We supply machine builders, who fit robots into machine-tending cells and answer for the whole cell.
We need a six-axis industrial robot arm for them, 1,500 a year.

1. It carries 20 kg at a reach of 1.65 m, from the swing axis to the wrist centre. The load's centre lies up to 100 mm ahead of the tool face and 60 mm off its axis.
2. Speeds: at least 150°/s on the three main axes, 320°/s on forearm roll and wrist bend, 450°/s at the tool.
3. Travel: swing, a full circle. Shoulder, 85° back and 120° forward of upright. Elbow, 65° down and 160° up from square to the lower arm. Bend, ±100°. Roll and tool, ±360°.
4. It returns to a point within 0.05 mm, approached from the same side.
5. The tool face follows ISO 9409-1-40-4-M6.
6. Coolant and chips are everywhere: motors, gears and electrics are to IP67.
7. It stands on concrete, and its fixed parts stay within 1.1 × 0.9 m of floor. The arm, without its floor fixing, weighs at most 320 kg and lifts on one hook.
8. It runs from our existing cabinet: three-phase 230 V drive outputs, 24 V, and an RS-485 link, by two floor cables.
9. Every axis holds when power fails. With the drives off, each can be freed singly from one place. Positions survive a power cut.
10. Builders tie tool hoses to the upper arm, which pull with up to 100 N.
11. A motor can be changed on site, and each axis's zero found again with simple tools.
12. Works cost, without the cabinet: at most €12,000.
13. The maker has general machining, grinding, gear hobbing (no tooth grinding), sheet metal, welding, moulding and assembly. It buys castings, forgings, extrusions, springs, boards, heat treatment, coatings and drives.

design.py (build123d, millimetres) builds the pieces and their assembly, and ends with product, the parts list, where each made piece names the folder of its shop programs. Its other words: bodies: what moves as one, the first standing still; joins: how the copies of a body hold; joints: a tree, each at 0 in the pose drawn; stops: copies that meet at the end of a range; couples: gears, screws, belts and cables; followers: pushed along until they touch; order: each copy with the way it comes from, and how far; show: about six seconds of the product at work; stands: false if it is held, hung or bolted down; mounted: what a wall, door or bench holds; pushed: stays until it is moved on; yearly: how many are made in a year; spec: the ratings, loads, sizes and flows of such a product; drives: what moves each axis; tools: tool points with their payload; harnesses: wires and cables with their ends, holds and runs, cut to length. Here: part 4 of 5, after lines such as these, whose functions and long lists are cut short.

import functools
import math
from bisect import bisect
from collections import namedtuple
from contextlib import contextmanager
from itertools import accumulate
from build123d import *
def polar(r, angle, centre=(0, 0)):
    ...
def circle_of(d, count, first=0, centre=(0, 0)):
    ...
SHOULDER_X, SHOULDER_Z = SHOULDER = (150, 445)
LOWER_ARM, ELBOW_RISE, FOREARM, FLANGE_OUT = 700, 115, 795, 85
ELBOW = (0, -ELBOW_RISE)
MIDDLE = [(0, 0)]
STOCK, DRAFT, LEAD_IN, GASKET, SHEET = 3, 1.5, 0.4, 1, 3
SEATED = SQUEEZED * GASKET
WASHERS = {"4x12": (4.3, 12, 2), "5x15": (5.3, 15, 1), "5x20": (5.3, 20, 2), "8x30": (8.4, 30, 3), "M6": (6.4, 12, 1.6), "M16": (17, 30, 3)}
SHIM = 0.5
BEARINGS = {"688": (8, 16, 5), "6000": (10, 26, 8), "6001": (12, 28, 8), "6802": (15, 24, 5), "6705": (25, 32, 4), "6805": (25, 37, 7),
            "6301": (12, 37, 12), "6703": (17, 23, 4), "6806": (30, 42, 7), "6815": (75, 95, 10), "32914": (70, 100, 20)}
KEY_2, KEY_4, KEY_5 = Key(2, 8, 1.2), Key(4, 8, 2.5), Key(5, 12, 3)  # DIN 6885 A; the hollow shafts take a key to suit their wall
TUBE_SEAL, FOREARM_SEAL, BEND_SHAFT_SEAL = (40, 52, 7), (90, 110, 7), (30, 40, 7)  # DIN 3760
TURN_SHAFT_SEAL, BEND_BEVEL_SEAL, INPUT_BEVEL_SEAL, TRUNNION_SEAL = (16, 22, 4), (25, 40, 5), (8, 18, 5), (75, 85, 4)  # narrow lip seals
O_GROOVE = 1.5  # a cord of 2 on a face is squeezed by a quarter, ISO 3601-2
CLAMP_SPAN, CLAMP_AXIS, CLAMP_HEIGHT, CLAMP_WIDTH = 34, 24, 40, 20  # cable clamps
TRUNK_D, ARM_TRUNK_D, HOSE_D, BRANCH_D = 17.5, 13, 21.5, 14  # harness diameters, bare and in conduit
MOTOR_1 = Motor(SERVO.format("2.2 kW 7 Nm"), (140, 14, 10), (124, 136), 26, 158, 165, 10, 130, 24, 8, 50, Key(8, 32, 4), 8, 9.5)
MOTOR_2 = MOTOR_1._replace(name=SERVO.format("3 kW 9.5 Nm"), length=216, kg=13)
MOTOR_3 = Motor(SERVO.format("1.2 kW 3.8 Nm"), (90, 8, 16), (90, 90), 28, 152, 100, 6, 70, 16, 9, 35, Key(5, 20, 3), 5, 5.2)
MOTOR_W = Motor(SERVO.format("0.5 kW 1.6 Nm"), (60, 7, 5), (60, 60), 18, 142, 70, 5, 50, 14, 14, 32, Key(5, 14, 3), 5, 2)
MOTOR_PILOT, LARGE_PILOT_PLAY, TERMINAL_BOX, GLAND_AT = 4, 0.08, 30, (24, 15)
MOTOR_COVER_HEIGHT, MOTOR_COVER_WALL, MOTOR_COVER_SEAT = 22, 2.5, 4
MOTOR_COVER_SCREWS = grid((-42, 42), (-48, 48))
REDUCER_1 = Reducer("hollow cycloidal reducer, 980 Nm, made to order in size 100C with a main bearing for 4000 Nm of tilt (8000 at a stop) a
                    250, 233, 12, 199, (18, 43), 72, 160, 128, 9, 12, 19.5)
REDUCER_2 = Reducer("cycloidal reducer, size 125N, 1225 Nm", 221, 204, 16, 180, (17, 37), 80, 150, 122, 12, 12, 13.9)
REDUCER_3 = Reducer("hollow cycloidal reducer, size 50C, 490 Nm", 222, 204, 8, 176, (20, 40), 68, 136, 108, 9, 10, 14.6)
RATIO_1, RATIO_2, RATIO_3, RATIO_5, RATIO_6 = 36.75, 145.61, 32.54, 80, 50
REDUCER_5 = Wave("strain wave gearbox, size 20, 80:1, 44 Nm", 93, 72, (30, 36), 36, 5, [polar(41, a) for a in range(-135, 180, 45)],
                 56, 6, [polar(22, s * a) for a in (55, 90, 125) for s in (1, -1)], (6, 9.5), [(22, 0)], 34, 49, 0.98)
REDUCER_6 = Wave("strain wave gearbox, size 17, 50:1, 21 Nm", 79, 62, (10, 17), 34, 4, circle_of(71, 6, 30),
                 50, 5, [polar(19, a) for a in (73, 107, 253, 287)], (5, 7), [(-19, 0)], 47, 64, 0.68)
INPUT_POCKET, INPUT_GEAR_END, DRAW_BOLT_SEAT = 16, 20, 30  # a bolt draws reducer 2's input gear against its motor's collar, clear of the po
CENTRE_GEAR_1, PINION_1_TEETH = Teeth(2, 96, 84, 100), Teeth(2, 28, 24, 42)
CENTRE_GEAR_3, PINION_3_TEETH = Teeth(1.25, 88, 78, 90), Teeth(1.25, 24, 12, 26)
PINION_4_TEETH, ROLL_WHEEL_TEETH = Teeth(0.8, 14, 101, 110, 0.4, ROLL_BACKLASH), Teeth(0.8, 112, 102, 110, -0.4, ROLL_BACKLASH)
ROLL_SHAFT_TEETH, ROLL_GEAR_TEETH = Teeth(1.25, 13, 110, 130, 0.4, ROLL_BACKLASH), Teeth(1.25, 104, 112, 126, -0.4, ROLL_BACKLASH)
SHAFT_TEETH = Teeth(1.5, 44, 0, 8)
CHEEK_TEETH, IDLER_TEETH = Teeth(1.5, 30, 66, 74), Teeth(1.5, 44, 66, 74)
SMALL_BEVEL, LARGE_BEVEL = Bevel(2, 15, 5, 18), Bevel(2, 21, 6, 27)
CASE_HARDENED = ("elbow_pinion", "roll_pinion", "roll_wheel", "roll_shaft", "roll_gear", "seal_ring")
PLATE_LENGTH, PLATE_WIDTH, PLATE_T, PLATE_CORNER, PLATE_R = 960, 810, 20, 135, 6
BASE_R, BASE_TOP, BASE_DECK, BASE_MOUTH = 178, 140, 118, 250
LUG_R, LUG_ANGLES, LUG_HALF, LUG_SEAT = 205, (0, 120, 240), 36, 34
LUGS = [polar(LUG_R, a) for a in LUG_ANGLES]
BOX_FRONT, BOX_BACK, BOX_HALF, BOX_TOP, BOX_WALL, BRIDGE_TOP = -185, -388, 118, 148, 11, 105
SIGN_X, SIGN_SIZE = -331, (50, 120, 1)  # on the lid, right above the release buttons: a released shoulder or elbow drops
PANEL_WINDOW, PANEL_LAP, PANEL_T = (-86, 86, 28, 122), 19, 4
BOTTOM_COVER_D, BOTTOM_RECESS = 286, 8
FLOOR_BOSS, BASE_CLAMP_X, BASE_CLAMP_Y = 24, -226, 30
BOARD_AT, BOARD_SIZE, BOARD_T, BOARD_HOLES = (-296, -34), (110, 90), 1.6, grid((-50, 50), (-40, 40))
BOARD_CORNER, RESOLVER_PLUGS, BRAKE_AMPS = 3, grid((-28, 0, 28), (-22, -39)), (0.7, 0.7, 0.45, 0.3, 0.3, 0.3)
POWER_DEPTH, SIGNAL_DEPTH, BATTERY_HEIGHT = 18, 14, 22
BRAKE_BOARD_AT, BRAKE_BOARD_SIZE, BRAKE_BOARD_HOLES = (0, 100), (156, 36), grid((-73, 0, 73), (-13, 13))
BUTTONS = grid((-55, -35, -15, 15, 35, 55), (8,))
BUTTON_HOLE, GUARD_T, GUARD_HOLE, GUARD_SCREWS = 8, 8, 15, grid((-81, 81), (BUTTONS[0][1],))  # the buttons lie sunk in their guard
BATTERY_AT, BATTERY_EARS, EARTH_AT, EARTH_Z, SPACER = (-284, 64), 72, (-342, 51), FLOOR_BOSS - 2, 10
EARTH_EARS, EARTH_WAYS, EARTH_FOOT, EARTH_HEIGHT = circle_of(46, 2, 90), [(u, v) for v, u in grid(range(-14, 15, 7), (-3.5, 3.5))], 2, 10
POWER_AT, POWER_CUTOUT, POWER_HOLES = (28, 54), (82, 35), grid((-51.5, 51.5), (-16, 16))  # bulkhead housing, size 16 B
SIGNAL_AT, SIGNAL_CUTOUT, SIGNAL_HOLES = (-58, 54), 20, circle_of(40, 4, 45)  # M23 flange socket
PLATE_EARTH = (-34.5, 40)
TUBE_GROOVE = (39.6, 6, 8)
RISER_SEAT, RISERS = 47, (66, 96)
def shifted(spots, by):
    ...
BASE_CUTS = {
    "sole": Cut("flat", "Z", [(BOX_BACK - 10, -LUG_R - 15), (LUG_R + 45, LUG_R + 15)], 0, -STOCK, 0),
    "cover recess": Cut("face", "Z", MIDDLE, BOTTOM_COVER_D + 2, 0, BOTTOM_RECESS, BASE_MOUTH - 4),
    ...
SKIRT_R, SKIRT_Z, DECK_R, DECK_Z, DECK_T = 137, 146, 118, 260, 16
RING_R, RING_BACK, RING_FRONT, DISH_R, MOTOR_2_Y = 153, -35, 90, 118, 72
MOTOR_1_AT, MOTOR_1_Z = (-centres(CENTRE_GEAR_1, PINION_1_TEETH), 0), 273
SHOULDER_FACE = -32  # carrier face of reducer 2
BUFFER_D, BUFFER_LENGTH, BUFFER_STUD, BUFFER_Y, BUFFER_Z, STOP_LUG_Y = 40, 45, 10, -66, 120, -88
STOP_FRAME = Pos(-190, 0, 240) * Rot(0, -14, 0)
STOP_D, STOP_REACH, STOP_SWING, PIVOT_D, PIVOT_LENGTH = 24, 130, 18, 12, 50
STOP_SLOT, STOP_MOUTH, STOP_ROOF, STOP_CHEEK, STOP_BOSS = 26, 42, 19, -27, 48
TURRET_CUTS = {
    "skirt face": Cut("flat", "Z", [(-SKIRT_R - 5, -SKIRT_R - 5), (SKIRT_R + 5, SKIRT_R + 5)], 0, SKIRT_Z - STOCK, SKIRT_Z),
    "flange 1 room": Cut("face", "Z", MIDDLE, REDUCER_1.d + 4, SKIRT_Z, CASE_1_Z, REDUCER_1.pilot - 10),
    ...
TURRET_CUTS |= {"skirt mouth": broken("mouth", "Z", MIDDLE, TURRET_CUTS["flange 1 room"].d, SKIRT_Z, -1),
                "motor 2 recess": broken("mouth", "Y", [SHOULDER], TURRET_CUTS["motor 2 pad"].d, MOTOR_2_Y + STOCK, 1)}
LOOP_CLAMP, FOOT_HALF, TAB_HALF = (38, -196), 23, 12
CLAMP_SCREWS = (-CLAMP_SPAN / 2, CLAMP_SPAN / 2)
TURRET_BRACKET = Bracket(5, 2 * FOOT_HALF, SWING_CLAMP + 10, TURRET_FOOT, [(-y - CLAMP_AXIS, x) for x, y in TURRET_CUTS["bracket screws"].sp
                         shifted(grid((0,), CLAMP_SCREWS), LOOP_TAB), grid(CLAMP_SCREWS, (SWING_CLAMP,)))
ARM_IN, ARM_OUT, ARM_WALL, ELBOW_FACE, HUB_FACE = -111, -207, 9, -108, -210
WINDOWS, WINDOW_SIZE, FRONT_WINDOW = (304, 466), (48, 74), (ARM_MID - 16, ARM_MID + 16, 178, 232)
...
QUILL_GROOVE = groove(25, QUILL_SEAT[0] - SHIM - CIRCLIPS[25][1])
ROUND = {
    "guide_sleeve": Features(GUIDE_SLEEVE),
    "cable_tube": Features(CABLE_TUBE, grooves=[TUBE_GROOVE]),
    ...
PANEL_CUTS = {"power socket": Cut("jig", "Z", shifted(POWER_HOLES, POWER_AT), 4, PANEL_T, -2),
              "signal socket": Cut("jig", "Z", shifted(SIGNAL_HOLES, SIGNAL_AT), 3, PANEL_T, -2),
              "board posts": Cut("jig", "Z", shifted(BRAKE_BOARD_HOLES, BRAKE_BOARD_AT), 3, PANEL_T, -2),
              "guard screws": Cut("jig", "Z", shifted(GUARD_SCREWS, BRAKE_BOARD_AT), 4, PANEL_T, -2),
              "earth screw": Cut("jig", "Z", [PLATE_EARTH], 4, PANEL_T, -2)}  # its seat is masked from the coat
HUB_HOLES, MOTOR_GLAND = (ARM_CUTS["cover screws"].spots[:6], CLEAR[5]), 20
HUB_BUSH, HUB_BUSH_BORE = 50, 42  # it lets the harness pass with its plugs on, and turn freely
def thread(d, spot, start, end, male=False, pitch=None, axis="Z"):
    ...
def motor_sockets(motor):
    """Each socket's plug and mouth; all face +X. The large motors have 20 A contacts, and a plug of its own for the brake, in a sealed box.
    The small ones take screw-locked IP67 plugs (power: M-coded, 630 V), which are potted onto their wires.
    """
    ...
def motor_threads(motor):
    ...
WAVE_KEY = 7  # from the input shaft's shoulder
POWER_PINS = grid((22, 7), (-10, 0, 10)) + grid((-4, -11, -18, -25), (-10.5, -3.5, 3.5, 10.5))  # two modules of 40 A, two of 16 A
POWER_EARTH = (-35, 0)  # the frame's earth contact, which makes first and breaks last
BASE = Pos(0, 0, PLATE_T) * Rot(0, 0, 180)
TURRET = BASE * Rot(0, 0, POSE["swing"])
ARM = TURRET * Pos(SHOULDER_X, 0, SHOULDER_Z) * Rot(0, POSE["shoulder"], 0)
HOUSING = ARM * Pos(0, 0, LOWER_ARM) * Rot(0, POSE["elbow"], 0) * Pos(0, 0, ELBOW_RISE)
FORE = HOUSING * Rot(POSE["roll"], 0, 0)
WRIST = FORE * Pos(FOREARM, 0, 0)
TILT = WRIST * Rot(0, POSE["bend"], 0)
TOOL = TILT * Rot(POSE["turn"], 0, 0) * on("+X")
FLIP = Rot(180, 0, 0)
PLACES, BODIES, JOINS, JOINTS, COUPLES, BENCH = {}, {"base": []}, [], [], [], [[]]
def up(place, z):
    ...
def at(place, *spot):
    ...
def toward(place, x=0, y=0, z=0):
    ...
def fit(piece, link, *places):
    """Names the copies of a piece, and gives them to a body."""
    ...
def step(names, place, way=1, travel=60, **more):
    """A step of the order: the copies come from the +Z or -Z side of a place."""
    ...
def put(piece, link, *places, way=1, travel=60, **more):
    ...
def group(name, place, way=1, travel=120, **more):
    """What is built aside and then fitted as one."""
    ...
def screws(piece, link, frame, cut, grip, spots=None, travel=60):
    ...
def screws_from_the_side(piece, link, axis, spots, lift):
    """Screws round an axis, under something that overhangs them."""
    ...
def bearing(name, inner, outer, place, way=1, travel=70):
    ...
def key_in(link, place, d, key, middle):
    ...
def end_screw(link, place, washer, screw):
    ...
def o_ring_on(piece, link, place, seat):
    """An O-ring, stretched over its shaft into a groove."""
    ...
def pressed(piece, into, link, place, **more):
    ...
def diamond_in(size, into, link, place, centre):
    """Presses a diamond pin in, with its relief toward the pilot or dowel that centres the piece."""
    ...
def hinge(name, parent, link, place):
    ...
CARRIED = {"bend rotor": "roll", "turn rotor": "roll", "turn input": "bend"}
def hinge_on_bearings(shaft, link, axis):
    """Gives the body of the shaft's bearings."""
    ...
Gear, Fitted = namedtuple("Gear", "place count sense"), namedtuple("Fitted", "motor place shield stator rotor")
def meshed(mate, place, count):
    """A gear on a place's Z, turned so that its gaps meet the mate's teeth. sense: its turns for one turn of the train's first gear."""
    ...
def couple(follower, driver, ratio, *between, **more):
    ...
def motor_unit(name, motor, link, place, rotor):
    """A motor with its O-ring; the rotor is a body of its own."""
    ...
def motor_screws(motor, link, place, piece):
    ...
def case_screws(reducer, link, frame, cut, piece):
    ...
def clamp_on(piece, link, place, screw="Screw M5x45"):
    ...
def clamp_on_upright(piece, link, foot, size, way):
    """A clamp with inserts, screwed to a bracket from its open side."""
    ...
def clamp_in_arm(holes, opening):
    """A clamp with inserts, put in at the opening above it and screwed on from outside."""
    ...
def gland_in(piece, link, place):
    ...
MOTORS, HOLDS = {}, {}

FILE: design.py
def main_motor(name, motor, link, place, gear=None, washer=None, screw=None):
    """One of motors 1 to 3, with its pinion or input gear."""
    with group(f"{name} motor", place):
        rotor = up(gear.place * FLIP, motor.collar) if gear else place
        turning = motor_unit(name, motor, link, place, rotor)
        if gear:
            put(f"{name.title()} pinion", turning, gear.place)
            end_screw(turning, up(gear.place, motor.reach - motor.collar), washer, screw)
            couple(turning, f"{name} centre gear", gear.sense, f"{name.title()} pinion-1", f"{name.title()} reducer centre gear-1")
        else:
            put("Shoulder reducer input gear", turning, carrier := up(place, SHOULDER_FACE - MOTOR_2_Y), way=-1)
            put("Screw M8x40", turning, up(carrier, DRAW_BOLT_SEAT) * FLIP)
        if motor.shaft > 20:
            HOLDS[f"{name} gland"] = gland_in("Gland M20", link, place * on("+X", (GLAND_AT[0], motor.length + GLAND_AT[1]), motor.body[0] / 2))


def hollow_reducer(name, reducer, ratio, fixed, link, place, way):
    """The carrier stands on the link before; the case turns with the link that bears the motor."""
    title, turning = name.title(), f"{name} centre gear"
    with group(f"{name} reducer", place, way):
        step(fit(f"{title} reducer case", link, place) + fit(f"{title} reducer carrier", fixed, place) + fit(f"{title} reducer centre gear", turning, place), place)
        put(f"O-ring {reducer.pilot + 2}x2", link, up(place, reducer.flange[1] - O_GROOVE / 2), travel=80)
    hinge(name, fixed, link, up(place, reducer.length / 2))
    hinge(turning, link, turning, up(place, 50))
    couple(turning, name, -ratio, f"{title} reducer centre gear-1", f"{title} reducer carrier-1", unit=True)

def build_base_and_turret():
    axis_1, motor_1 = up(BASE, BASE_TOP), TURRET * on("+Z", MOTOR_1_AT, MOTOR_1_Z) * Rot(0, 0, 90)
    put("Floor plate", "base", up(BASE, -PLATE_T))
    put("Guide sleeve", "base", *(BASE * Pos(*s) for s in LUGS[1:]))
    with group("base and turret", BASE):
        put("Base", "base", BASE)
        screws("Screw M12x10", "base", BASE, BASE_CUTS["equipment threads"], 0)
        screws("Oil plug", "base", BASE, BASE_CUTS["drain plug"], -1)
        JOINS.append([put("Cable tube", "base", axis_1), "Base-1", "press"])
        o_ring_on("O-ring 39x1.5", "base", axis_1, TUBE_GROOVE)
        with group("turret", BASE, travel=150):
            put("Turret", "turret", TURRET)
            JOINS.append([put("Tube seal", "turret", up(TURRET, DECK_Z - DECK_T + TUBE_SEAL[2]) * FLIP, travel=120), "Turret-1", "press"])
            put("Stop pin", "stop pin", TURRET * STOP_FRAME, way=-1, travel=80)
            pressed("Pivot dowel", "Turret-1", "turret", TURRET * STOP_FRAME * on("-X", level=STOP_CHEEK + PIVOT_LENGTH))
            hollow_reducer("swing", REDUCER_1, RATIO_1, "base", "turret", axis_1, -1)
            case_screws(REDUCER_1, "turret", TURRET, TURRET_CUTS["case 1 screws"], "Screw M10x40")
        put("Screw M12x40", "base", *(BASE * on("-Z", s, BASE_DECK) for s in BASE_CUTS["carrier bolts"].spots), travel=150)
        put("Bottom gasket", "base", up(BASE, BOTTOM_RECESS - GASKET), way=-1)
        put("Bottom cover", "base", up(BASE, BOTTOM_RECESS - SEATED - SHEET), way=-1)
        screws("Button screw M5x12", "base", BASE, BASE_CUTS["bottom screws"], SEATED + SHEET)
    put("Washer M16", "base", *(BASE * Pos(*s, LUG_SEAT) for s in LUGS), travel=80)
    screws_from_the_side("Screw M16x55", "base", up(BASE, LUG_SEAT + WASHERS["M16"][2]), LUGS, 90)
    hinge("stop pin", "turret", "stop pin", TURRET * STOP_FRAME * on("+X"))
    JOINTS[-1]["range"] = [-STOP_SWING, STOP_SWING]

    deck = TURRET * Pos(0, -CLAMP_AXIS, DECK_Z) * Rot(0, 0, -90)
    moves = [[v * length for v in toward(TURRET, *way)] for length, way in ((10, (0, 0, 1)), (150, (0, -1, 0)))]
    JOINS.append([put("Swing riser", "turret", up(TURRET, DECK_Z), path=moves), "Turret-1", "glue"])  # retaining compound
    pressed("Trunk bung", "Swing riser-1", "turret", up(TURRET, DECK_Z + RISERS[0]), path=moves)
    with group("turret bracket", deck * on("+X"), travel=150):
        put("Turret bracket", "turret", deck)
        HOLDS["turret"] = clamp_on_upright("Turret clamp", "turret", deck, TURRET_BRACKET, "-X")
    screws("Screw M6x12", "turret", TURRET, TURRET_CUTS["bracket screws"], TURRET_BRACKET.t)
    HOLDS["loop"] = clamp_on("Loop clamp", "turret", TURRET * Pos(*LOOP_CLAMP, DECK_Z) * FLIP)
    pinion = meshed(Gear(axis_1, CENTRE_GEAR_1.count, 1), up(motor_1, -MOTOR_1.collar) * FLIP, PINION_1_TEETH.count)
    main_motor("swing", MOTOR_1, "turret", motor_1, pinion, "8x30", "Button screw M8x20")
    motor_screws(MOTOR_1, "turret", motor_1, "Screw M10x25")
    for name in ("oil plug 1", "deck plugs", "oil plugs 2"):
        screws("Oil plug", "turret", TURRET, TURRET_CUTS[name], 0)
    screws("Set screw M16x16", "turret", TURRET, TURRET_CUTS["eye bolt thread"], 0, travel=30)


def build_shoulder():
    axis_2, motor_2 = TURRET * on("+Y", SHOULDER, SHOULDER_FACE), TURRET * on("+Y", SHOULDER, MOTOR_2_Y) * Rot(0, 0, 180)
    with group("shoulder reducer", axis_2, -1):
        step(fit("Shoulder reducer case", "turret", axis_2) + fit("Shoulder reducer carrier", "lower arm", ARM * on("+Y", level=SHOULDER_FACE)), axis_2)
        put(f"O-ring {REDUCER_2.pilot + 2}x2", "turret", up(axis_2, REDUCER_2.flange[1] - O_GROOVE / 2), travel=80)
    case_screws(REDUCER_2, "turret", TURRET, TURRET_CUTS["case 2 screws"], "Screw M10x35")
    main_motor("shoulder", MOTOR_2, "turret", motor_2)
    motor_screws(MOTOR_2, "turret", motor_2, "Screw M10x25")
    with group("lower arm", axis_2, -1):
        put("Lower arm", "lower arm", ARM)
        for seat in BUFFER_SEATS:
            put("Shoulder buffer", "lower arm", ARM * seat)
        HOLDS["arm"] = clamp_in_arm(ARM_CUTS["clamp screws"], WINDOWS[1])
        HOLDS["arm top"] = clamp_in_arm(ARM_CUTS["top clamp screws"], LOWER_ARM)
        JOINS.append([put("Elbow tube", "lower arm", axis_3 := ARM * on("+Y", HUBS[1], ELBOW_FACE)), "Lower arm-1", "press"])
        o_ring_on("O-ring 39x1.5", "lower arm", axis_3, TUBE_GROOVE)
    cut = ARM_CUTS["shoulder bolt seats"]
    put("Screw M12x40", "lower arm", *(ARM * on("-Y", s, cut.end) for s in cut.spots), travel=200)
    hinge("shoulder", "turret", "lower arm", up(axis_2, REDUCER_2.length / 2))
    couple("shoulder rotor", "shoulder", -RATIO_2, "Shoulder reducer input gear-1", "Shoulder reducer carrier-1", unit=True)


def wrist_gears():
    """Every gear of axes 4 to 6 in mesh."""
    g, apex = {}, WRIST * Pos(CROSS_X, 0, 0)
    small, large, cheek, idler, shaft = SMALL_BEVEL.count, LARGE_BEVEL.count, CHEEK_TEETH.count, IDLER_TEETH.count, SHAFT_TEETH.count
    g["roll"] = Gear(FORE * on("+X"), ROLL_GEAR_TEETH.count, 1)
    g["bend input"] = Gear(WRIST * on("-Y"), cheek, 1)
    for name, mate, mate_count, place, count in (
            ("roll shaft", "roll", ROLL_GEAR_TEETH.count, HOUSING * on("+X", ROLL_SHAFT_AT), ROLL_SHAFT_TEETH.count),
            ("roll rotor", "roll shaft", ROLL_WHEEL_TEETH.count, HOUSING * on("+X", MOTOR_4_AT), PINION_4_TEETH.count),
            ("bend idler", "bend input", cheek, WRIST * on("-Y", (CROSS_X / 2, 0)), idler),
            ("bend cross shaft", "bend idler", idler, apex * on("-Y"), cheek),
            ("bend shaft", "bend cross shaft", large, apex * on("-X"), large),
            ("bend rotor", "bend shaft", shaft, HOUSING * on("+X", MOTOR_5_AT), shaft),
            ("turn rotor", "turn shaft", shaft, HOUSING * on("+X", MOTOR_6_AT), shaft),
            ("turn cross shaft", "turn shaft", small, apex * on("+Y"), small),
            ("turn idler", "turn cross shaft", cheek, WRIST * on("+Y", (CROSS_X / 2, 0)), idler),
            ("trunnion shaft", "turn idler", idler, WRIST * on("+Y"), cheek),
            ("turn input", "trunnion shaft", small, TILT * on("+X"), small)):
        g[name] = meshed(g[mate]._replace(count=mate_count), place, count)
        if name == "bend shaft":  # the two shafts' gears stand tooth behind tooth, so that they slide past the pinions
            g["turn shaft"] = g[name]
    return g


GEARS = wrist_gears()


def build_forearm():
    axis, middle = GEARS["roll"].place, GEARS["roll shaft"].place
    hollow, centre = (up(GEARS[name].place, FOREARM + CROSS_X) * FLIP for name in ("bend shaft", "turn shaft"))
    put("Bearing nose", "housing", HOUSING)
    bearing("32914", "forearm", "housing", up(axis, NOSE_BEARINGS[1]))
    JOINS.append([put("Forearm seal", "housing", up(axis, NOSE_END) * FLIP, way=-1), "Bearing nose-1", "press"])
    with group("forearm tube", axis):
        put("Forearm", "forearm", FORE)
        pressed("Seal ring", "Forearm-1", "forearm", axis, way=-1, travel=100)
        pressed("Dowel 6x16", "Forearm-1", "forearm", FORE * on("-X", ROLL_DOWEL, FOREARM_CUTS["gear dowel"].end))
    bearing("32914", "forearm", "housing", up(axis, NOSE_CUTS["rear bearing seat"].end) * FLIP)
    for side, seat in (("outer", "Bearing nose-1"), ("inner", "Forearm-1")):
        JOINS.extend([f"Bearing 32914 {side} ring-{k}", seat, "press"] for k in (1, 2))
    bearing("6301", "roll shaft", "housing", up(middle, NOSE_X), -1)
    put("Preload shim", "forearm", up(axis, SPIGOT_END), way=-1)
    with group("drive shafts", hollow, -1, 600):
        put("Bend shaft", "bend shaft", hollow)
        bearing("6806", "bend shaft", "forearm", up(axis, ROLL_GEAR.inside[-1][1]), -1)
        put("Circlip 30", "bend shaft", up(hollow, ROUND["bend_shaft"].grooves[0][1]), way=-1)
        pressed("Turn shaft seal", "Bend shaft-1", "bend shaft", up(hollow, BEND_SHAFT.inside[1][2]) * FLIP)
        put("Turn shaft", "turn shaft", centre, travel=600)
        for size, level, way in (("6802", BEND_GEAR_X, -1), ("6703", BEND_SHAFT.inside[-2][1], 1)):
            JOINS.append([bearing(size, "turn shaft", "bend shaft", up(centre, level), way), "Bend shaft-1", "glue"])  # retaining compound
    put("Roll gear", "forearm", axis, way=-1, travel=90)
    pressed("Bend shaft seal", "Roll gear-1", "forearm", up(axis, ROLL_GEAR.inside[0][2]) * FLIP)
    put("Screw M6x35", "forearm", *(axis * Pos(*s, ROLL_GEAR_CUTS["counterbores"].end) * FLIP for s in ROLL_SCREWS))
    with group("roll shaft", middle, -1):
        put("Roll shaft", "roll shaft", middle)
        key_in("roll shaft", middle, 14, KEY_5, WHEEL_KEY_AT)
        put("Roll wheel", "roll shaft", middle, way=-1)
        put("Circlip 14", "roll shaft", up(middle, ROUND["roll_shaft"].grooves[0][1]), way=-1)
    key_in("bend shaft", hollow, 30, KEY_4, BEND_GEAR_KEY_AT)
    put("Bend gear", "bend shaft", up(hollow, BEND_GEAR_X), way=-1)
    screws("Set screw M5x6", "bend shaft", up(hollow, BEND_GEAR_X), BEND_GEAR_SCREW, -1, travel=15)
    key_in("turn shaft", centre, 14, KEY_4, TURN_GEAR_KEY_AT)
    put("Turn gear", "turn shaft", up(centre, TURN_GEAR_X), way=-1)
    end_screw("turn shaft", up(centre, TURN_GEAR_X + TURN_GEAR.outside[0][1]) * FLIP, "5x20", "Button screw M5x12")
    for name in ("fill plug", "drain plug"):
        screws("Oil plug", "housing", HOUSING, NOSE_CUTS[name], -2)
    hinge("roll", "housing", "forearm", up(axis, NOSE_BEARINGS[1] + 10))
    hinge("roll shaft", "housing", "roll shaft", up(middle, NOSE_X + 4))


def build_upper_arm():
    axis_3 = HOUSING * on("+Y", ELBOW, ELBOW_FACE)
    motor_3 = HOUSING * on("+Y", MOTOR_3_AT, MOTOR_3_Y) * Rot(0, 0, 180 - MOTOR_3_ANGLE)
    put("Elbow housing", "housing", HOUSING)
    JOINS.append([put("Tube seal", "housing", HOUSING * on("-Y", ELBOW, HOUSING_CUTS["seal seat"].end), travel=120), "Elbow housing-1", "press"])
    hollow_reducer("elbow", REDUCER_3, RATIO_3, "lower arm", "housing", axis_3, -1)
    PLACES["Elbow reducer carrier"][0] = ARM * on("+Y", HUBS[1], ELBOW_FACE)
    case_screws(REDUCER_3, "housing", HOUSING, HOUSING_CUTS["case 3 screws"], "Screw M10x35")
    for name in ("vent plugs", "fill plug", "drain plug"):
        screws("Oil plug", "housing", HOUSING, HOUSING_CUTS[name], -1)
    riser = HOUSING * on("+Y", ELBOW, DRUM_FACE)
    JOINS.append([put("Elbow riser", "housing", riser), "Elbow housing-1", "glue"])  # retaining compound
    pressed("Arm bung", "Elbow riser-1", "housing", up(riser, RISERS[1]))
    wall = HOUSING * on("+Y", (0, ELBOW[1] + CLAMP_AXIS), BRACKET_PAD) * Rot(0, 0, -90)
    put("Elbow bracket", "housing", wall)
    screws("Screw M6x12", "housing", HOUSING, HOUSING_CUTS["bracket screws"], ELBOW_BRACKET.t)
    HOLDS["elbow"] = clamp_on_upright("Elbow clamp", "housing", wall, ELBOW_BRACKET, "+Z")
    pinion = meshed(Gear(axis_3, CENTRE_GEAR_3.count, 1), up(motor_3, -MOTOR_3.collar) * FLIP, PINION_3_TEETH.count)
    main_motor("elbow", MOTOR_3, "housing", motor_3, pinion, "5x20", "Button screw M5x12")
    motor_screws(MOTOR_3, "housing", motor_3, "Screw M6x16")
    for name, spot, face, sockets in (("roll", MOTOR_4_AT, MOTOR_4_X, 90), ("turn", MOTOR_6_AT, WRIST_MOTOR_X, 180), ("bend", MOTOR_5_AT, WRIST_MOTOR_X, 90)):
        place, axis = HOUSING * on("-X", spot, face) * Rot(0, 0, sockets), GEARS[f"{name} rotor"].place
        if spot in QUILLS:
            bearing("6705", f"{name} rotor", "housing", up(axis, QUILL_SEAT[0]), -1)
            put(f"{name.title()} pinion", f"{name} rotor", axis, travel=80)
            put("Shim ring 25x28", f"{name} rotor", up(axis, QUILL_SEAT[0] - SHIM), way=-1)  # it keeps the circlip's lugs off the outer ring
            put("Circlip 25", f"{name} rotor", up(axis, QUILL_GROOVE[1]), way=-1)
        with group(f"{name} motor", place):
            turning = motor_unit(name, MOTOR_W, "housing", place, up(axis, face) * FLIP)
            if name == "roll":
                put("Roll pinion", turning, axis)
                screws("Set screw M4x5", turning, axis, PINION_4_SCREW, 0, travel=15)
        motor_screws(MOTOR_W, "housing", place, "Screw M5x14")
    dowel, diamond = (HOUSING * on("+X", s, HOUSING_CUTS["dowels"].end) for s in NOSE_DOWELS)
    pressed("Dowel 6x16", "Elbow housing-1", "housing", dowel)
    diamond_in("6x16", "Elbow housing-1", "housing", diamond, dowel)
    put("Wave washer", "housing", HOUSING * on("+X", ROLL_SHAFT_AT, BULKHEAD - WAVE_GAP), travel=80)
    bearing("6000", "roll shaft", "housing", up(GEARS["roll shaft"].place, BULKHEAD))
    with group("forearm", HOUSING * on("+X")):
        build_forearm()
    screws("Screw M8x30", "housing", HOUSING, HOUSING_CUTS["nose screws"], NOSE_SEAT - NOSE_X, travel=110)
    post = HOUSING * on("-Y", BUFFER_3, BUFFER_3_Y)
    put("Elbow buffer", "housing", post)
    pressed("Stop post", "Bearing nose-1", "housing", post, travel=90)
    tab = HOUSING * Pos(TAB_X, 0, TAB_Z) * Rot(0, 0, 180)
    put("Dress tab", "housing", tab)
    screws("Screw M6x12", "housing", HOUSING, NOSE_CUTS["tab screws"], DRESS_TAB.t)
    put("Grommet", "housing", tab * on("+X", (0, DRESS_EYE_Z)), way=-1)


def cartridge(sleeve, link, place, bevel, shaft, size, seats, clip=None, seal=None):
    """A bevel gear on two bearings in its sleeve."""
    axis = GEARS[shaft].place
    case = put(sleeve, link, place)
    bearing(size, shaft, link, up(axis, seats[0][2] - BEARINGS[size][2]), -1)
    bearing(size, shaft, link, up(axis, seats[2][1]))
    name = put(bevel, shaft, axis, way=-1, travel=90)
    if clip:
        put(f"Circlip {clip}", shaft, up(axis, BEND_CLIP))
    if seal:
        pressed(seal, case, link, up(place, seats[-1][2]) * FLIP, way=-1)
    return name


def build_wrist():
    apex, copy = WRIST * Pos(CROSS_X, 0, 0), {}
    put("Wrist housing", "forearm", WRIST)
    step(fit("Tilting body", "tilting body", TILT), TILT * on("+X"), travel=130)
    bend, turn = WRIST * on("-Y", level=BEND_FACE), TILT * on("-X", level=OUTPUT_FACE)
    with group("bend reducer", bend):
        step(fit("Bend reducer case", "forearm", bend) + fit("Bend reducer output", "tilting body", TILT * on("-Y", level=BEND_FACE))
             + fit("Bend reducer bearing", "forearm", bend) + fit("Bend reducer wave generator", "bend input", bend), bend)
        diamond_in("6x16", "Bend reducer output-1", "tilting body", TILT * on("+Y", REDUCER_5.dowels[0], BEND_FACE - REDUCER_5.dowel[1]), TILT)
    screws("Screw M5x14", "forearm", WRIST, WRIST_CUTS["reducer screws"], 6)
    put("Clamp ring", "tilting body", TILT * on("+Y", level=TILT_WEB), travel=100)
    put("Screw M6x20", "tilting body", *(TILT * on("+Y", s, TILT_WEB + CLAMP_RING[2]) for s in REDUCER_5.bolts), travel=100)
    with group("turn reducer", turn, -1):
        bearings = hinge_on_bearings("turn input", "tilting body", up(GEARS["turn input"].place, 45))
        step(fit("Turn reducer case", "tilting body", turn) + fit("Turn reducer output", "flange", up(TOOL, OUTPUT_FACE) * FLIP) + fit("Turn reducer bearing", bearings, turn)
             + fit("Turn reducer wave generator", "turn input", up(GEARS["turn input"].place, OUTPUT_FACE) * FLIP), turn)
        put("Shim ring 8x14", "turn input", up(GEARS["turn input"].place, FLANGE_BEVEL.outside[0][2]), way=-1)
        key_in("turn input", GEARS["turn input"].place, 8, KEY_2, OUTPUT_FACE - REDUCER_6.shoulder - WAVE_KEY)
        put("Flange bevel", "turn input", GEARS["turn input"].place, way=-1)
        end_screw("turn input", up(GEARS["turn input"].place, bevel_corners(SMALL_BEVEL)[0][1]) * FLIP, "4x12", "Button screw M4x10")
    screws("Screw M4x16", "tilting body", TILT, TILT_CUTS["reducer screws"], 7)
    diamond_in("5x16", "Turn reducer output-1", "flange", TOOL * Pos(*REDUCER_6.dowels[0], OUTPUT_FACE - REDUCER_6.dowel[1]), TOOL)
    put("Tool flange", "flange", TOOL)
    put("Screw M5x12", "flange", *(TOOL * Pos(*s, TOOL_FLANGE_CUTS["counterbores"].end) for s in REDUCER_6.bolts))

    pressed("Trunnion seal", "Wrist housing-1", "forearm", WRIST * on("+Y", level=TRUNNION_SEAL_Y))
    with group("trunnion", WRIST * on("+Y")):
        copy["trunnion"] = cartridge("Trunnion", "tilting body", TILT * on("+Y"), "Cross bevel", "trunnion shaft", "688", SMALL_SEATS)
        bearing("6815", "tilting body", "forearm", WRIST * on("+Y", level=WRIST_CUTS["bearing seat"].end), -1)
    screws("Screw M4x30", "tilting body", TILT, TILT_CUTS["trunnion screws"], TRUNNION_CUTS["counterbores"].end - TILT_HALF)
    for way in ("+Y", "-X", "-Y"):
        put("Sleeve shim", "forearm", up(apex * on(way), CHEEK_OUT))
    with group("turn cross shaft", apex * on("+Y")):
        copy["turn cross"] = cartridge("Turn sleeve", "forearm", apex * on("+Y"), "Cross bevel", "turn cross shaft", "688", SMALL_SEATS)
    screws("Screw M4x12", "forearm", WRIST, WRIST_CUTS["left sleeve screws"], 4)
    with group("input bevels", apex * on("-X")):
        copy["bend"] = cartridge("Bend sleeve", "forearm", apex * on("-X"), "Bend bevel", "bend shaft", "6805", BEND_SLEEVE.inside, 25, "Bend bevel seal")
        axis = GEARS["turn shaft"].place
        bearing("688", "turn shaft", "bend shaft", up(axis, SMALL_SEATS[0][1]), -1)
        bearing("688", "turn shaft", "bend shaft", up(axis, BEND_BEVEL.inside[-2][1]))
        put("Input bevel", "turn shaft", axis, way=-1, travel=100)
        put("Circlip 8", "turn shaft", up(axis, INPUT_CLIP))
        pressed("Input bevel seal", copy["bend"], "bend shaft", up(axis, BEND_BEVEL.inside[-1][2]) * FLIP, way=-1)
        JOINS.append([key_in("turn shaft", axis, 8, KEY_2, INPUT_KEY_AT), "Input bevel-1", "press"])
        JOINS.append([key_in("bend shaft", GEARS["bend shaft"].place, 25, KEY_4, BEND_KEY_AT), copy["bend"], "press"])
    screws("Screw M4x12", "forearm", WRIST, WRIST_CUTS["input sleeve screws"], 4)
    put(f"O-ring {SLEEVE_FLANGE}x2", "forearm", WRIST * on("-X", level=WRIST_BACK - O_GROOVE / 2))
    pressed("Dowel 6x16", "Wrist housing-1", "forearm", WRIST * on("-X", WRIST_DOWEL, WRIST_CUTS["dowel"].end))
    with group("bend cross shaft", apex * on("-Y")):
        copy["bend cross"] = cartridge("Bend sleeve", "forearm", apex * on("-Y"), "Bend bevel", "bend cross shaft", "6805", BEND_SLEEVE.inside, 25)
    screws("Screw M4x12", "forearm", WRIST, WRIST_CUTS["right sleeve screws"], 4)

    for shaft, piece, d, key, middle in (("bend input", "Cheek gear", 8, KEY_2, CHEEK_KEY_AT), ("trunnion shaft", "Cheek gear", 8, KEY_2, CHEEK_KEY_AT),
                                         ("turn cross shaft", "Cheek gear", 8, KEY_2, CHEEK_KEY_AT), ("bend cross shaft", "Bend cheek gear", 25, KEY_4, BEND_KEY_AT)):
        key_in(shaft, GEARS[shaft].place, d, key, middle)
        copy[shaft] = put(piece, shaft, GEARS[shaft].place)
        put(f"Circlip {d}", shaft, up(GEARS[shaft].place, CHEEK_TEETH.end))
    for shaft, side, way in (("bend idler", "right", "-Y"), ("turn idler", "left", "+Y")):
        axis = GEARS[shaft].place
        put("Idler pin", "forearm", axis)
        with group(shaft, axis):
            copy[shaft] = put("Idler gear", shaft, axis)
            JOINS.append([bearing("6001", "forearm", shaft, up(axis, IDLER_TEETH.start)), copy[shaft], "press"])
        end_screw("forearm", up(axis, IDLER_TEETH.end), "5x15", "Button screw M5x30")
        put("Wrist gasket", "forearm", up(WRIST * on(way), CHEEK_OUT))
        put("Wrist cover", "forearm", cover := up(WRIST * on(way), CHEEK_OUT + SEATED))
        screws("Screw M4x12", "forearm", WRIST, WRIST_CUTS[f"{side} cover screws"], SEATED + CHEEK_SEAT)
        screws("Oil plug", "forearm", cover, WRIST_COVER_CUTS["oil plugs"], -1.5)

    hinge("bend", "forearm", "tilting body", WRIST * on("+Y", level=CHEEK_OUT - 5))
    hinge("turn", "tilting body", "flange", up(TOOL, OUTPUT_FACE - 8))
    for shaft in ("bend input", "bend idler", "bend cross shaft", "bend shaft", "trunnion shaft", "turn idler", "turn cross shaft", "turn shaft"):
        hinge(shaft, "forearm", shaft, up(GEARS[shaft].place, 70 if "idler" in shaft else 59))
    couple("bend input", "bend", RATIO_5, "Bend reducer wave generator-1", "Bend reducer output-1", unit=True)
    couple("turn input", "turn", -RATIO_6, "Turn reducer wave generator-1", "Turn reducer output-1", unit=True)
    for follower, driver, a, b in (
            ("roll shaft", "roll", "Roll shaft-1", "Roll gear-1"), ("roll rotor", "roll shaft", "Roll pinion-1", "Roll wheel-1"),
            ("bend idler", "bend input", copy["bend idler"], copy["bend input"]),
            ("bend cross shaft", "bend idler", copy["bend cross shaft"], copy["bend idler"]),
            ("bend shaft", "bend cross shaft", copy["bend"], copy["bend cross"]), ("bend rotor", "bend shaft", "Bend pinion-1", "Bend gear-1"),
            ("trunnion shaft", "turn input", copy["trunnion"], "Flange bevel-1"),
            ("turn idler", "trunnion shaft", copy["turn idler"], copy["trunnion shaft"]),
            ("turn cross shaft", "turn idler", copy["turn cross shaft"], copy["turn idler"]),
            ("turn shaft", "turn cross shaft", "Input bevel-1", copy["turn cross"]), ("turn rotor", "turn shaft", "Turn pinion-1", "Turn gear-1")):
        ratio = GEARS[follower].sense / GEARS[driver].sense
        couple(follower, driver, ratio, a, b)
        if follower in CARRIED:
            couple(f"{follower} bearings", CARRIED[follower], -ratio, a, b)
        if driver in CARRIED:
            couple(f"{driver} bearings", CARRIED[driver], -1 / ratio, b, a)


PANEL = BASE * on("+X", level=BOX_BACK - SEATED - PANEL_T)


def board_on(piece, frame, cut, place):
    screws("Board spacer", "base", frame, cut, 0, travel=30)
    put(piece, "base", place, travel=30)
    screws("Screw M3x6", "base", frame, cut, SPACER + BOARD_T, travel=30)


def build_electrics():
    HOLDS["base"] = clamp_on("Trunk clamp", "base", BASE * Pos(BASE_CLAMP_X, BASE_CLAMP_Y, FLOOR_BOSS) * Rot(0, 0, 90), "Screw M5x50")
    board_on("Measurement board", BASE, BASE_CUTS["board posts"], BASE * Pos(*BOARD_AT, FLOOR_BOSS + SPACER))
    put("Battery", "base", BASE * Pos(*BATTERY_AT, FLOOR_BOSS))
    screws("Screw M4x12", "base", BASE, BASE_CUTS["battery screws"], 3)
    put("Earth block", "base", BASE * Pos(*EARTH_AT, EARTH_Z))
    screws("Earth screw", "base", BASE, BASE_CUTS["earth screws"], EARTH_FOOT)
    put("Panel gasket", "base", up(PANEL, PANEL_T), way=-1)
    with group("connector plate", PANEL, -1):
        put("Connector plate", "base", PANEL)
        put("Button boot", "base", *(PANEL * Pos(*s) for s in shifted(BUTTONS, BRAKE_BOARD_AT)), way=-1)
        put("Button guard", "base", PANEL * Pos(*BRAKE_BOARD_AT, -GUARD_T), way=-1)
        put("Screw M4x12", "base", *(PANEL * on("-Z", s, -GUARD_T) for s in PANEL_CUTS["guard screws"].spots))
        screws("Plate earth screw", "base", PANEL, PANEL_CUTS["earth screw"], 1)
        for piece, spot, holes, screw, t in (("Power socket", POWER_AT, POWER_HOLES, "Screw M4x8", 4), ("Signal socket", SIGNAL_AT, SIGNAL_HOLES, "Screw M3x6", 3)):
            put(piece, "base", PANEL * Pos(*spot), way=-1)
            put(screw, "base", *(PANEL * on("-Z", s, -t) for s in shifted(holes, spot)))
        board_on("Brake board", PANEL, PANEL_CUTS["board posts"], PANEL * Pos(*BRAKE_BOARD_AT, PANEL_T + SPACER))
    screws("Button screw M5x12", "base", BASE, BASE_CUTS["panel screws"], SEATED + PANEL_T)
    screws("Earth screw", "lower arm", ARM, ARM_CUTS["earth screw"], 1, travel=200)
    hub = ARM * on("-Y", HUBS[0], HUB_FACE)
    put("Hub gasket", "lower arm", hub)
    with group("shoulder hub cover", hub):
        put("Shoulder hub cover", "lower arm", up(hub, SEATED))
        put("Hub bush", "lower arm", up(hub, SEATED + SHEET))
        put("Bush nut", "lower arm", up(hub, SEATED) * FLIP)
    screws("Button screw M5x12", "lower arm", ARM, ARM_CUTS["cover screws"], SEATED + SHEET, ARM_CUTS["cover screws"].spots[:6])

def close_covers():
    hub = ARM * on("-Y", HUBS[1], HUB_FACE)
    put("Hub gasket", "lower arm", hub)
    put("Elbow hub cover", "lower arm", up(hub, SEATED))
    screws("Button screw M5x12", "lower arm", ARM, ARM_CUTS["cover screws"], SEATED + SHEET, ARM_CUTS["cover screws"].spots[6:])
    for name in ("swing", "shoulder"):
        top = up(MOTORS[name].place, MOTORS[name].motor.length + TERMINAL_BOX)
        put("Motor gasket", "turret", top)
        put("Motor cover", "turret", up(top, SEATED))
        put("Screw M5x16", "turret", *(top * Pos(*s, SEATED + MOTOR_COVER_SEAT) for s in MOTOR_COVER_SCREWS))
    put("Elbow gasket", "housing", HOUSING * on("+X", level=COVER_X - FOAM), way=-1, travel=250)
    moves = [[v * length for v in toward(HOUSING, *way)] for length, way in ((4, (-1, 1, 0)), (250, (-1, 0, 0)))]  # the bead is set down on the drum, not wiped along it
    with group("elbow cover", HOUSING, path=moves):
        JOINS.append([put("Elbow cover", "housing", HOUSING), put("Foam bead", "housing", HOUSING, in_place="poured"), "glue"])
    for ears in (HOUSING_CUTS["cover screws"], HOUSING_CUTS["rear cover screw"]):
        screws("Ear sleeve", "housing", HOUSING, ears, 0)
        screws("Washer M6", "housing", HOUSING, ears, FOAM_GAP + EAR_T)
        screws("Screw M6x20", "housing", HOUSING, ears, FOAM_GAP + EAR_T + WASHERS["M6"][2])
    put("Lid gasket", "base", up(BASE, BOX_TOP))
    from_behind = [[0, 0, 25], [250 * v for v in toward(BASE, x=-1)]]  # under the turret's tail
    step(fit("Base lid", "base", up(BASE, BOX_TOP + SEATED)), BASE, path=from_behind)
    step(fit("Button screw M5x12", "base", *(BASE * Pos(*s, BOX_TOP + SEATED + SHEET) for s in BASE_CUTS["lid screws"].spots)), BASE, path=from_behind)
    JOINS.append([put("Release sign", "base", BASE * Pos(SIGN_X, 0, BOX_TOP + SEATED + SHEET)), "Base lid-1", "glue"])


# All gears run in oil; lip seals at both ends of the drive shafts keep the forearm dry. Screws get locking and sealing compound,
# and bare metal joints of gear rooms get flange sealant; none of these is drawn
build_base_and_turret()
build_shoulder()
with group("upper arm", HOUSING * on("+Y"), travel=160):
    build_upper_arm()
put("Screw M10x35", "lower arm", *(ARM * on("-Y", s, ARM_CUTS["elbow bolt seats"].end) for s in ARM_CUTS["elbow bolt seats"].spots), travel=130)
with group("wrist", FORE * on("+X")):
    build_wrist()
screws_from_the_side("Screw M8x30", "forearm", WRIST * on("-X", level=WRIST_BACK - CUFF_T), WRIST_SCREWS, 34)
build_electrics()
close_covers()


# ================================================================ wiring
# The cabinet holds drives, contactors and the stop circuit, and is left out. Its two floor cables plug into the connector plate.
#   Power socket   six drive outputs, 230 V three-phase. Rated and peak: axis 1 7.8 and 23 A (0.9 Nm/A), axis 2 12 and 32 A (0.8 Nm/A), on 40 A pins;
#                  axis 3 4 and 12 A (0.95 Nm/A), axes 4 to 6 2.5 and 7.5 A (0.65 Nm/A), on 16 A pins.
#                  24 V for the brake buttons and the 24 V LIFT line, each fused at 4 A on the brake board.
#                  In a power cut a 24 V battery pack is plugged in here instead, and feeds the buttons through pins 19 and 21.
#   Earth          from the socket's leading contact to a block on the base, and from there to each motor, the lower arm and the connector plate.
#   Signal socket  24 V 0.3 A and the RS-485 link, to the measurement board. That makes 12 V and 3.3 V; on its 7.2 V battery it goes on counting turns.
#   Main harness   phases, earth, brake pair and three screened resolver pairs to each motor: through axes 1, 2 and 3. Each screen has a pin at both ends.
#   Emergency stop opens the cabinet's two contactors, which cut the drives and LIFT; the springs then close all six brakes.
# Through axes 1 and 3 the wires lie loose and greased; none is over 2.6 thick, and they are clamped untwisted at the middle of each range.
# Wherever a hand can reach them they run in conduit or sleeve. The gaps between the wires are sealed in the bungs, which isn't drawn
# Wire in mm2, A rms, and the lengths of the tails to the motor, to its resolver and to the measurement board
MOTOR_WIRES = {"swing": (1.5, 7.8, 100, 105, 185), "shoulder": (2.5, 12, 100, 105, 190), "elbow": (0.75, 4, 80, 85, 175),
               "roll": (0.5, 2.5, 120, 135, 175), "bend": (0.5, 2.5, 225, 235, 155), "turn": (0.5, 2.5, 260, 280, 165)}
TAIL_WAYS = {"bend": [(-80, 20, -55), (-95, -25, 5)], "turn": [(-80, 20, -60), (-110, 5, -10), (-112, -8, 35)]}  # the far motors' tails go round motor 4
FLEX = "mm2 flex PTFE 600 V"


def resolver_pairs(k):
    return [("EXC", "GND"), (f"SIN{k}P", f"SIN{k}N"), (f"COS{k}P", f"COS{k}N")]


def socket_end(copy, spot, depth, pins, by):
    return {"on": copy, "by": by, "at": at(PANEL, *spot, depth), "out": toward(PANEL, z=1),
            "pins": {str(k + 1): at(PANEL, *pin, depth) for k, pin in enumerate(shifted(pins, spot))}}


def earth_end(ways):
    top = BASE * Pos(*EARTH_AT, EARTH_Z + EARTH_HEIGHT)
    return {"on": "Earth block-1", "by": "ferrule", "at": at(top, 0, (ways[0][1] + ways[-1][1]) / 2), "out": toward(top, z=1),
            "pins": {str(k + 1): at(top, *way) for k, way in enumerate(ways)}}


def covered(cover, *via):
    return {"via": list(via), "cover": cover}


def main_harness():
    ends = {"power": socket_end("Power socket-1", POWER_AT, POWER_DEPTH, POWER_PINS, "ferrule"),
            "earth": earth_end(EARTH_WAYS[2:]),
            "arm earth": {"on": "Earth screw-3", "by": "ring M5", "at": at(ARM, *point("Y", ARM_EARTH, ARM_EARTH_Y)),
                          "out": toward(ARM, *point("Y", polar(1, ARM_EARTH_ANGLE), -0.4)), "row": toward(ARM, y=-1)},
            "brake supply": {"board": "Brake board-1", "ref": "J1"}, "brakes": {"board": "Brake board-1", "ref": "J2"}}
    holds = HOLDS | {"conduit start": {"at": at(TURRET, -14, -64, 374), "along": toward(TURRET, 0, -1, -2)},
                     "wrist fork": {"at": at(HOUSING, -58, 120, -100), "along": toward(HOUSING, y=-1)}}
    wires = [["+24V", "power.19", "brake supply.1", f"0.5 {FLEX} red", 2.8], ["LIFT", "power.20", "brake supply.2", f"0.5 {FLEX} orange", 2.8],
             ["GND", "power.21", "brake supply.3", f"0.5 {FLEX} blue", 2.8], ["PE", "earth.7", "arm earth.1", f"0.75 {FLEX} green-yellow"]]
    runs = [["power", 70, "brake supply"], ["earth", 140, "base"], covered("ties", "power", 150, "base"), covered("braid", "brakes", 150, "base"),
            ["base", 525, at(BASE, -100, 22, 38), at(BASE, -22, 4, 52), at(BASE, 0, 0, 110), at(BASE, 0, 0, 250), "turret"],
            covered("sleeve", "turret", 105, at(TURRET, -6, -28, 390), "conduit start"),
            covered("conduit 16", "conduit start", 222, at(TURRET, 4, -90, 320), at(TURRET, 36, -124, 266), "loop"),
            covered("conduit 16", "loop", 855, at(TURRET, 48, -288, 254), at(TURRET, 94, -338, 340), at(TURRET, 142, -292, 430),
                    at(ARM, 0, HUB_FACE, 0), at(ARM, 0, -150, 70), "arm"),
            covered("conduit 16", "arm", 210, "arm top"), ["arm top", 90, "arm earth"],
            ["arm top", 390, at(ARM, 0, -172, 660), at(ARM, 0, -146, 696), at(ARM, 0, -90, LOWER_ARM), at(ARM, 0, 60, LOWER_ARM), "elbow"],
            covered("ties", "elbow", 110, at(HOUSING, -28, 152, -108), "wrist fork"),
            covered("conduit 10", "turret", 415, at(TURRET, -18, 20, 396), at(TURRET, -38, 84, 366), at(TURRET, -95, 130, 330), at(TURRET, -145, 130, 410), "swing gland"),
            covered("conduit 10", "turret", 470, at(TURRET, -26, 4, 420), at(TURRET, -34, 90, 445), at(TURRET, -10, 250, 455), "shoulder gland")]
    cables = []
    for k, (name, (mm2, amps, *tails)) in enumerate(MOTOR_WIRES.items(), 1):
        motor, place, shield, _, _ = MOTORS[name]
        sockets = motor_sockets(motor)
        for role, (plug, mouth) in sockets.items():
            end, tail = f"{role} {k}", tails[role != "motor"]
            ends[end] = {"on": shield, "by": plug, "at": at(place, *mouth), "out": toward(place, x=1), "row": toward(place, y=1), "keyed": "label and length"}
            if f"{name} gland" in HOLDS:
                ends[end]["fitted_in_place"] = True  # the crimped contacts go through the gland first
                runs.append([f"{name} gland", tail, end])
            else:
                way = [at(HOUSING, *spot) for spot in TAIL_WAYS.get(name, [])] or [at(place, mouth[0] + 60, *mouth[1:])]
                runs.append(covered("braid", "elbow" if name == "elbow" else "wrist fork", tail, *way, end))
        ends[f"board {k}"] = {"board": "Measurement board-1", "ref": f"J{k + 2}", "keyed": "label and length"}
        runs.append([f"board {k}", tails[2], at(BASE, *shifted(RESOLVER_PLUGS, BOARD_AT)[k - 1], 75), "base"])
        for pin, (phase, colour) in enumerate(zip("UVW", ("brown", "black", "grey")), 1):
            wires.append([f"{phase}{k}", f"power.{3 * (k - 1) + pin}", f"motor {k}.{pin}", f"{mm2} {FLEX} {colour}", amps])
        plus, minus = (f"brake {k}.1", f"brake {k}.2") if "brake" in sockets else (f"motor {k}.5", f"motor {k}.6")
        wires += [["PE", f"earth.{k}", f"motor {k}.4", f"{mm2} {FLEX} green-yellow"],
                  [f"BRAKE{k}", f"brakes.{k}", plus, f"0.34 {FLEX} red", BRAKE_AMPS[k - 1]],
                  ["GND", f"brakes.{k + 6}", minus, f"0.34 {FLEX} blue", BRAKE_AMPS[k - 1]]]
        for n, pair in enumerate(resolver_pairs(k)):
            cores = zip((*pair, "GND"), ("white", "brown", "black"), (0.03, 0.03, 0))  # the third is the screen's sleeved drain wire
            cables.append({"kind": "2x0.08 screened robot cable, twisted pair in FEP", "d": 2.6, "from": f"board {k}", "to": f"resolver {k}",
                           "cores": [[net, str(pin), str(pin), colour, load] for pin, (net, colour, load) in enumerate(cores, 3 * n + 1)]})
    return {"name": "Main", "after": "@shoulder hub cover", "ends": ends, "holds": holds, "runs": runs, "wires": wires, "cables": cables}


HARNESSES = [
    main_harness(),
    {"name": "Earth", "after": "@shoulder hub cover", "runs": [["socket", 65, "block"], ["plate", 115, "block"]],
     "ends": {"socket": socket_end("Power socket-1", shifted([POWER_EARTH], POWER_AT)[0], POWER_DEPTH, MIDDLE, "ferrule"), "block": earth_end(EARTH_WAYS[:2]),
              "plate": {"on": "Plate earth screw-1", "by": "ring M4", "at": at(PANEL, *PLATE_EARTH, PANEL_T), "out": toward(PANEL, y=1), "row": toward(PANEL, z=1)}},
     "wires": [["PE", "socket.1", "block.1", f"2.5 {FLEX} green-yellow"], ["PE", "plate.1", "block.2", f"2.5 {FLEX} green-yellow"]]},
    {"name": "Link", "after": "@shoulder hub cover", "runs": [{"via": ["signal", 55, "link"], "cover": "twisted"}],
     "ends": {"signal": socket_end("Signal socket-1", SIGNAL_AT, SIGNAL_DEPTH, circle_of(10, 6), "solder"), "link": {"board": "Measurement board-1", "ref": "J1"}},
     "wires": [[net, f"signal.{pin}", f"link.{pin}", f"0.25 mm2 {colour}", amps] for pin, (net, colour, amps) in
               enumerate((("+24V", "red", 0.3), ("GND", "blue", 0.3), ("LINK_A", "green", 0.03), ("LINK_B", "yellow", 0.03)), 1)]},
    {"name": "Backup", "after": "@shoulder hub cover", "runs": [["battery", 85, "backup"]],
     "ends": {"battery": {"on": "Battery-1", "by": "lead", "at": at(BASE, BATTERY_AT[0] - 20, BATTERY_AT[1], FLOOR_BOSS + BATTERY_HEIGHT),
                          "out": toward(BASE, z=1), "row": toward(BASE, x=1), "pitch": 2}, "backup": {"board": "Measurement board-1", "ref": "J2"}},
     "wires": [["VBAT", "battery.1", "backup.1", "AWG24 red", 0.03], ["GND", "battery.2", "backup.2", "AWG24 black", 0.03]]},
]


# ================================================================ parts list
WHITE, BLACK, STEEL, ZINC, GREY_FOAM = "#dedcd0 paint", "#1c1b1c paint", "blackened steel", "zinc steel", "#b9b8b0 plastic"
MADE = {
    ("mild steel S235", BLACK): ["Floor plate"],
    ("ductile iron", WHITE): ["Base", "Turret", "Lower arm"],
    # A356 is treated to T6 before it is machined
    ("aluminium A356", WHITE): ["Elbow housing", "Bearing nose", "Forearm", "Wrist housing", "Tilting body"],
    ("aluminium A380", WHITE): ["Motor cover", "Wrist cover"],
    ("PC-ABS", "#dedcd0 plastic"): ["Elbow cover"],
    ("mild steel S235", WHITE): ["Bottom cover", "Base lid", "Connector plate", "Elbow hub cover", "Shoulder hub cover", "Turret bracket", "Dress tab",
                                 "Button guard"],
    ("mild steel S235", "steel"): ["Preload shim", "Sleeve shim", "Clamp ring"],
    ("aluminium 6061-T6", WHITE): ["Swing riser"],
    ("aluminium 6061-T6", "aluminium"): ["Elbow riser"],
    ("mild steel S235", ZINC): ["Elbow bracket"],
    ("rubber NBR", "black rubber"): ["Lid gasket", "Panel gasket", "Hub gasket", "Motor gasket", "Wrist gasket", "Bottom gasket"],
    ("foam", GREY_FOAM): ["Elbow gasket"],
    ("FR4", "green plastic"): ["Measurement board", "Brake board"],
    ("steel C45", "steel"): ["Guide sleeve", "Cable tube", "Elbow tube", "Bend shaft", "Turn shaft", "Bend sleeve", "Turn sleeve", "Trunnion", "Idler pin"],
    ("alloy steel 42CrMo4", "nickel"): ["Tool flange"],
    ("alloy steel 42CrMo4", STEEL): ["Stop pin", "Stop post"],
    ("alloy steel 42CrMo4", "steel"): [name.replace("_", " ").capitalize() for name, piece in ROUND.items() if (piece.teeth or piece.bevel) and name not in CASE_HARDENED],
    ("case-hardening steel 16MnCr5", "steel"): [name.replace("_", " ").capitalize() for name in CASE_HARDENED],
}
PIECES = {name: {"folder": name.lower().replace(" ", "_"), "material": material, "finish": finish} for (material, finish), names in MADE.items() for name in names}


def bought(piece, name, finish="steel", material="steel", grams=None, threads=(), **more):
    PIECES[piece] = {"bought": name, "finish": finish, "material": material, **more}
    PIECES[piece] |= ({"grams": round(grams)} if grams else {}) | ({"threads": list(threads)} if threads else {})


for piece in PLACES:
    kind, _, size = piece.rpartition(" ")
    if standard := {"Screw": "ISO4762", "Button screw": "ISO7380", "Set screw": "ISO4026", "Dowel": "ISO2338"}.get(kind):
        PIECES[piece] = {"bought": f"{standard} {size}", "finish": ZINC if kind == "Button screw" else STEEL}
    elif piece.startswith("Bearing") and size == "ring":
        code = piece.split()[1]
        sizes = "x".join(map(str, BEARINGS[code]))
        bought(piece, f"BEARING {code}" if code in ("688", "6000", "6001", "6802", "6805") else f"{'tapered roller' if code == '32914' else 'sealed ball'} bearing {code}, {sizes}")
    elif kind == "Diamond pin":
        bought(piece, f"diamond locating pin {size}, hardened and ground, with a press shank")
    elif kind == "Key":
        bought(piece, f"parallel key DIN 6885 A {size[0]}x{size}")
    elif kind == "Circlip":
        bought(piece, f"circlip DIN 471 for a shaft of {size}", STEEL, "spring steel", flexible=True)
    elif kind == "Washer":
        bought(piece, f"ISO7089 {size}" if size[0] == "M" else "wide washer {}x{}x{}".format(*WASHERS[size]), STEEL)
    elif kind == "Shim ring":
        bought(piece, f"shim ring {size}x{SHIM}")
    elif kind == "O-ring":
        bought(piece, f"ORING {size}", "black rubber", "rubber NBR")
# Motors and reducers are bought whole; their mass is shared among their parts by estimate
for kind, motor in (("Swing", MOTOR_1), ("Shoulder", MOTOR_2), ("Elbow", MOTOR_3), ("Wrist", MOTOR_W)):
    nose = 0.5 - motor.reach
    bought(f"{kind} motor case", motor.name, WHITE if motor is MOTOR_2 else BLACK, "aluminium", 150 * motor.kg)
    bought(f"{kind} motor shield", motor.name, WHITE if motor.shaft > 20 else BLACK, "aluminium", 100 * motor.kg, motor_threads(motor))
    bought(f"{kind} motor rotor", motor.name, grams=210 * motor.kg, threads=[thread(motor.tip, (0, 0), nose, nose + 2.5 * motor.tip)])
    for part, finish, share in (("stator", "copper", 370), ("brake", STEEL, 130), ("resolver", "brass", 20), ("bearing", "steel", 10)):
        bought(f"{kind} motor {part}", motor.name, finish, grams=share * motor.kg)
for kind, reducer, gear in (("Swing", REDUCER_1, "centre"), ("Shoulder", REDUCER_2, "input"), ("Elbow", REDUCER_3, "centre")):
    bought(f"{kind} reducer case", reducer.name, STEEL, grams=400 * reducer.kg)
    bought(f"{kind} reducer carrier", reducer.name, grams=540 * reducer.kg,
           threads=[thread(reducer.bolt, s, 0, 24) for s in circle_of(reducer.bolt_circle, reducer.bolts)])
    bought(f"{kind} reducer {gear} gear", reducer.name, grams=60 * reducer.kg)
for kind, wave in (("Bend", REDUCER_5), ("Turn", REDUCER_6)):
    bought(f"{kind} reducer case", wave.name, WHITE if wave is REDUCER_6 else "steel", grams=570 * wave.kg)
    bought(f"{kind} reducer bearing", wave.name, grams=10 * wave.kg)
    bought(f"{kind} reducer output", wave.name, grams=300 * wave.kg, threads=[thread(wave.bolt, s, 0, 12) for s in wave.bolts])
    bought(f"{kind} reducer wave generator", wave.name, grams=120 * wave.kg,
           threads=[thread(4, (0, 0), wave.reach, wave.reach - 10)] if wave is REDUCER_6 else ())
for piece, size in (("Tube seal", TUBE_SEAL), ("Forearm seal", FOREARM_SEAL), ("Bend shaft seal", BEND_SHAFT_SEAL)):
    bought(piece, "radial shaft seal DIN 3760 {}x{}x{}".format(*size), "black rubber", "rubber FKM")
for piece, size in (("Turn shaft seal", TURN_SHAFT_SEAL), ("Bend bevel seal", BEND_BEVEL_SEAL), ("Input bevel seal", INPUT_BEVEL_SEAL), ("Trunnion seal", TRUNNION_SEAL)):
    bought(piece, "narrow radial shaft seal {}x{}x{}".format(*size), "black rubber", "rubber FKM")
bought("Gland M20", "conduit gland M20x1.5, IP68", "black plastic", "PA6", threads=[thread(MOTOR_GLAND, (0, 0), 0, -9, True, 1.5)])
bought("Hub bush", "cable entry bush M50x1.5", "black plastic", "PA6", threads=[thread(HUB_BUSH, (0, 0), 0, -9, True, 1.5)])
bought("Bush nut", "gland lock nut M50x1.5", "black plastic", "PA6", threads=[thread(HUB_BUSH, (0, 0), 0, 5, pitch=1.5)])
for piece, size in (("Trunk clamp", TRUNK_D), ("Loop clamp", HOSE_D)):
    bought(piece, f"split cable clamp for {size} mm", "black plastic", "PA6")
for piece, size, spots in (("Turret clamp", TRUNK_D, CLAMP_SCREWS), ("Tapped clamp", HOSE_D, CLAMP_SCREWS), ("Elbow clamp", ARM_TRUNK_D, ELBOW_CLAMP_SCREWS)):
    bought(piece, f"split cable clamp for {size} mm with M5 inserts", "black plastic", "PA6", threads=[thread(5, (x, 0), CLAMP_AXIS, CLAMP_HEIGHT) for x in spots])
bought("Shoulder buffer", f"polyurethane stop buffer {BUFFER_D}x{BUFFER_LENGTH}, 90 Shore A, with M10 stud", "black rubber", "TPU",
       threads=[thread(BUFFER_STUD, (0, 0), 0, -BUFFER_STUD, True)])
bought("Elbow buffer", "polyurethane buffer sleeve {}x{}x{}".format(*BUFFER_SLEEVE), "black rubber", "TPU")
bought("Wave washer", "wave spring washer {}x{}x{} for a bearing 6000, 2.4 high when free".format(*WAVE_WASHER), STEEL, "spring steel", flexible=True)
bought("Pivot dowel", f"dowel pin ISO 8735 {PIVOT_D}x{PIVOT_LENGTH}, hardened, with a thread to draw it")
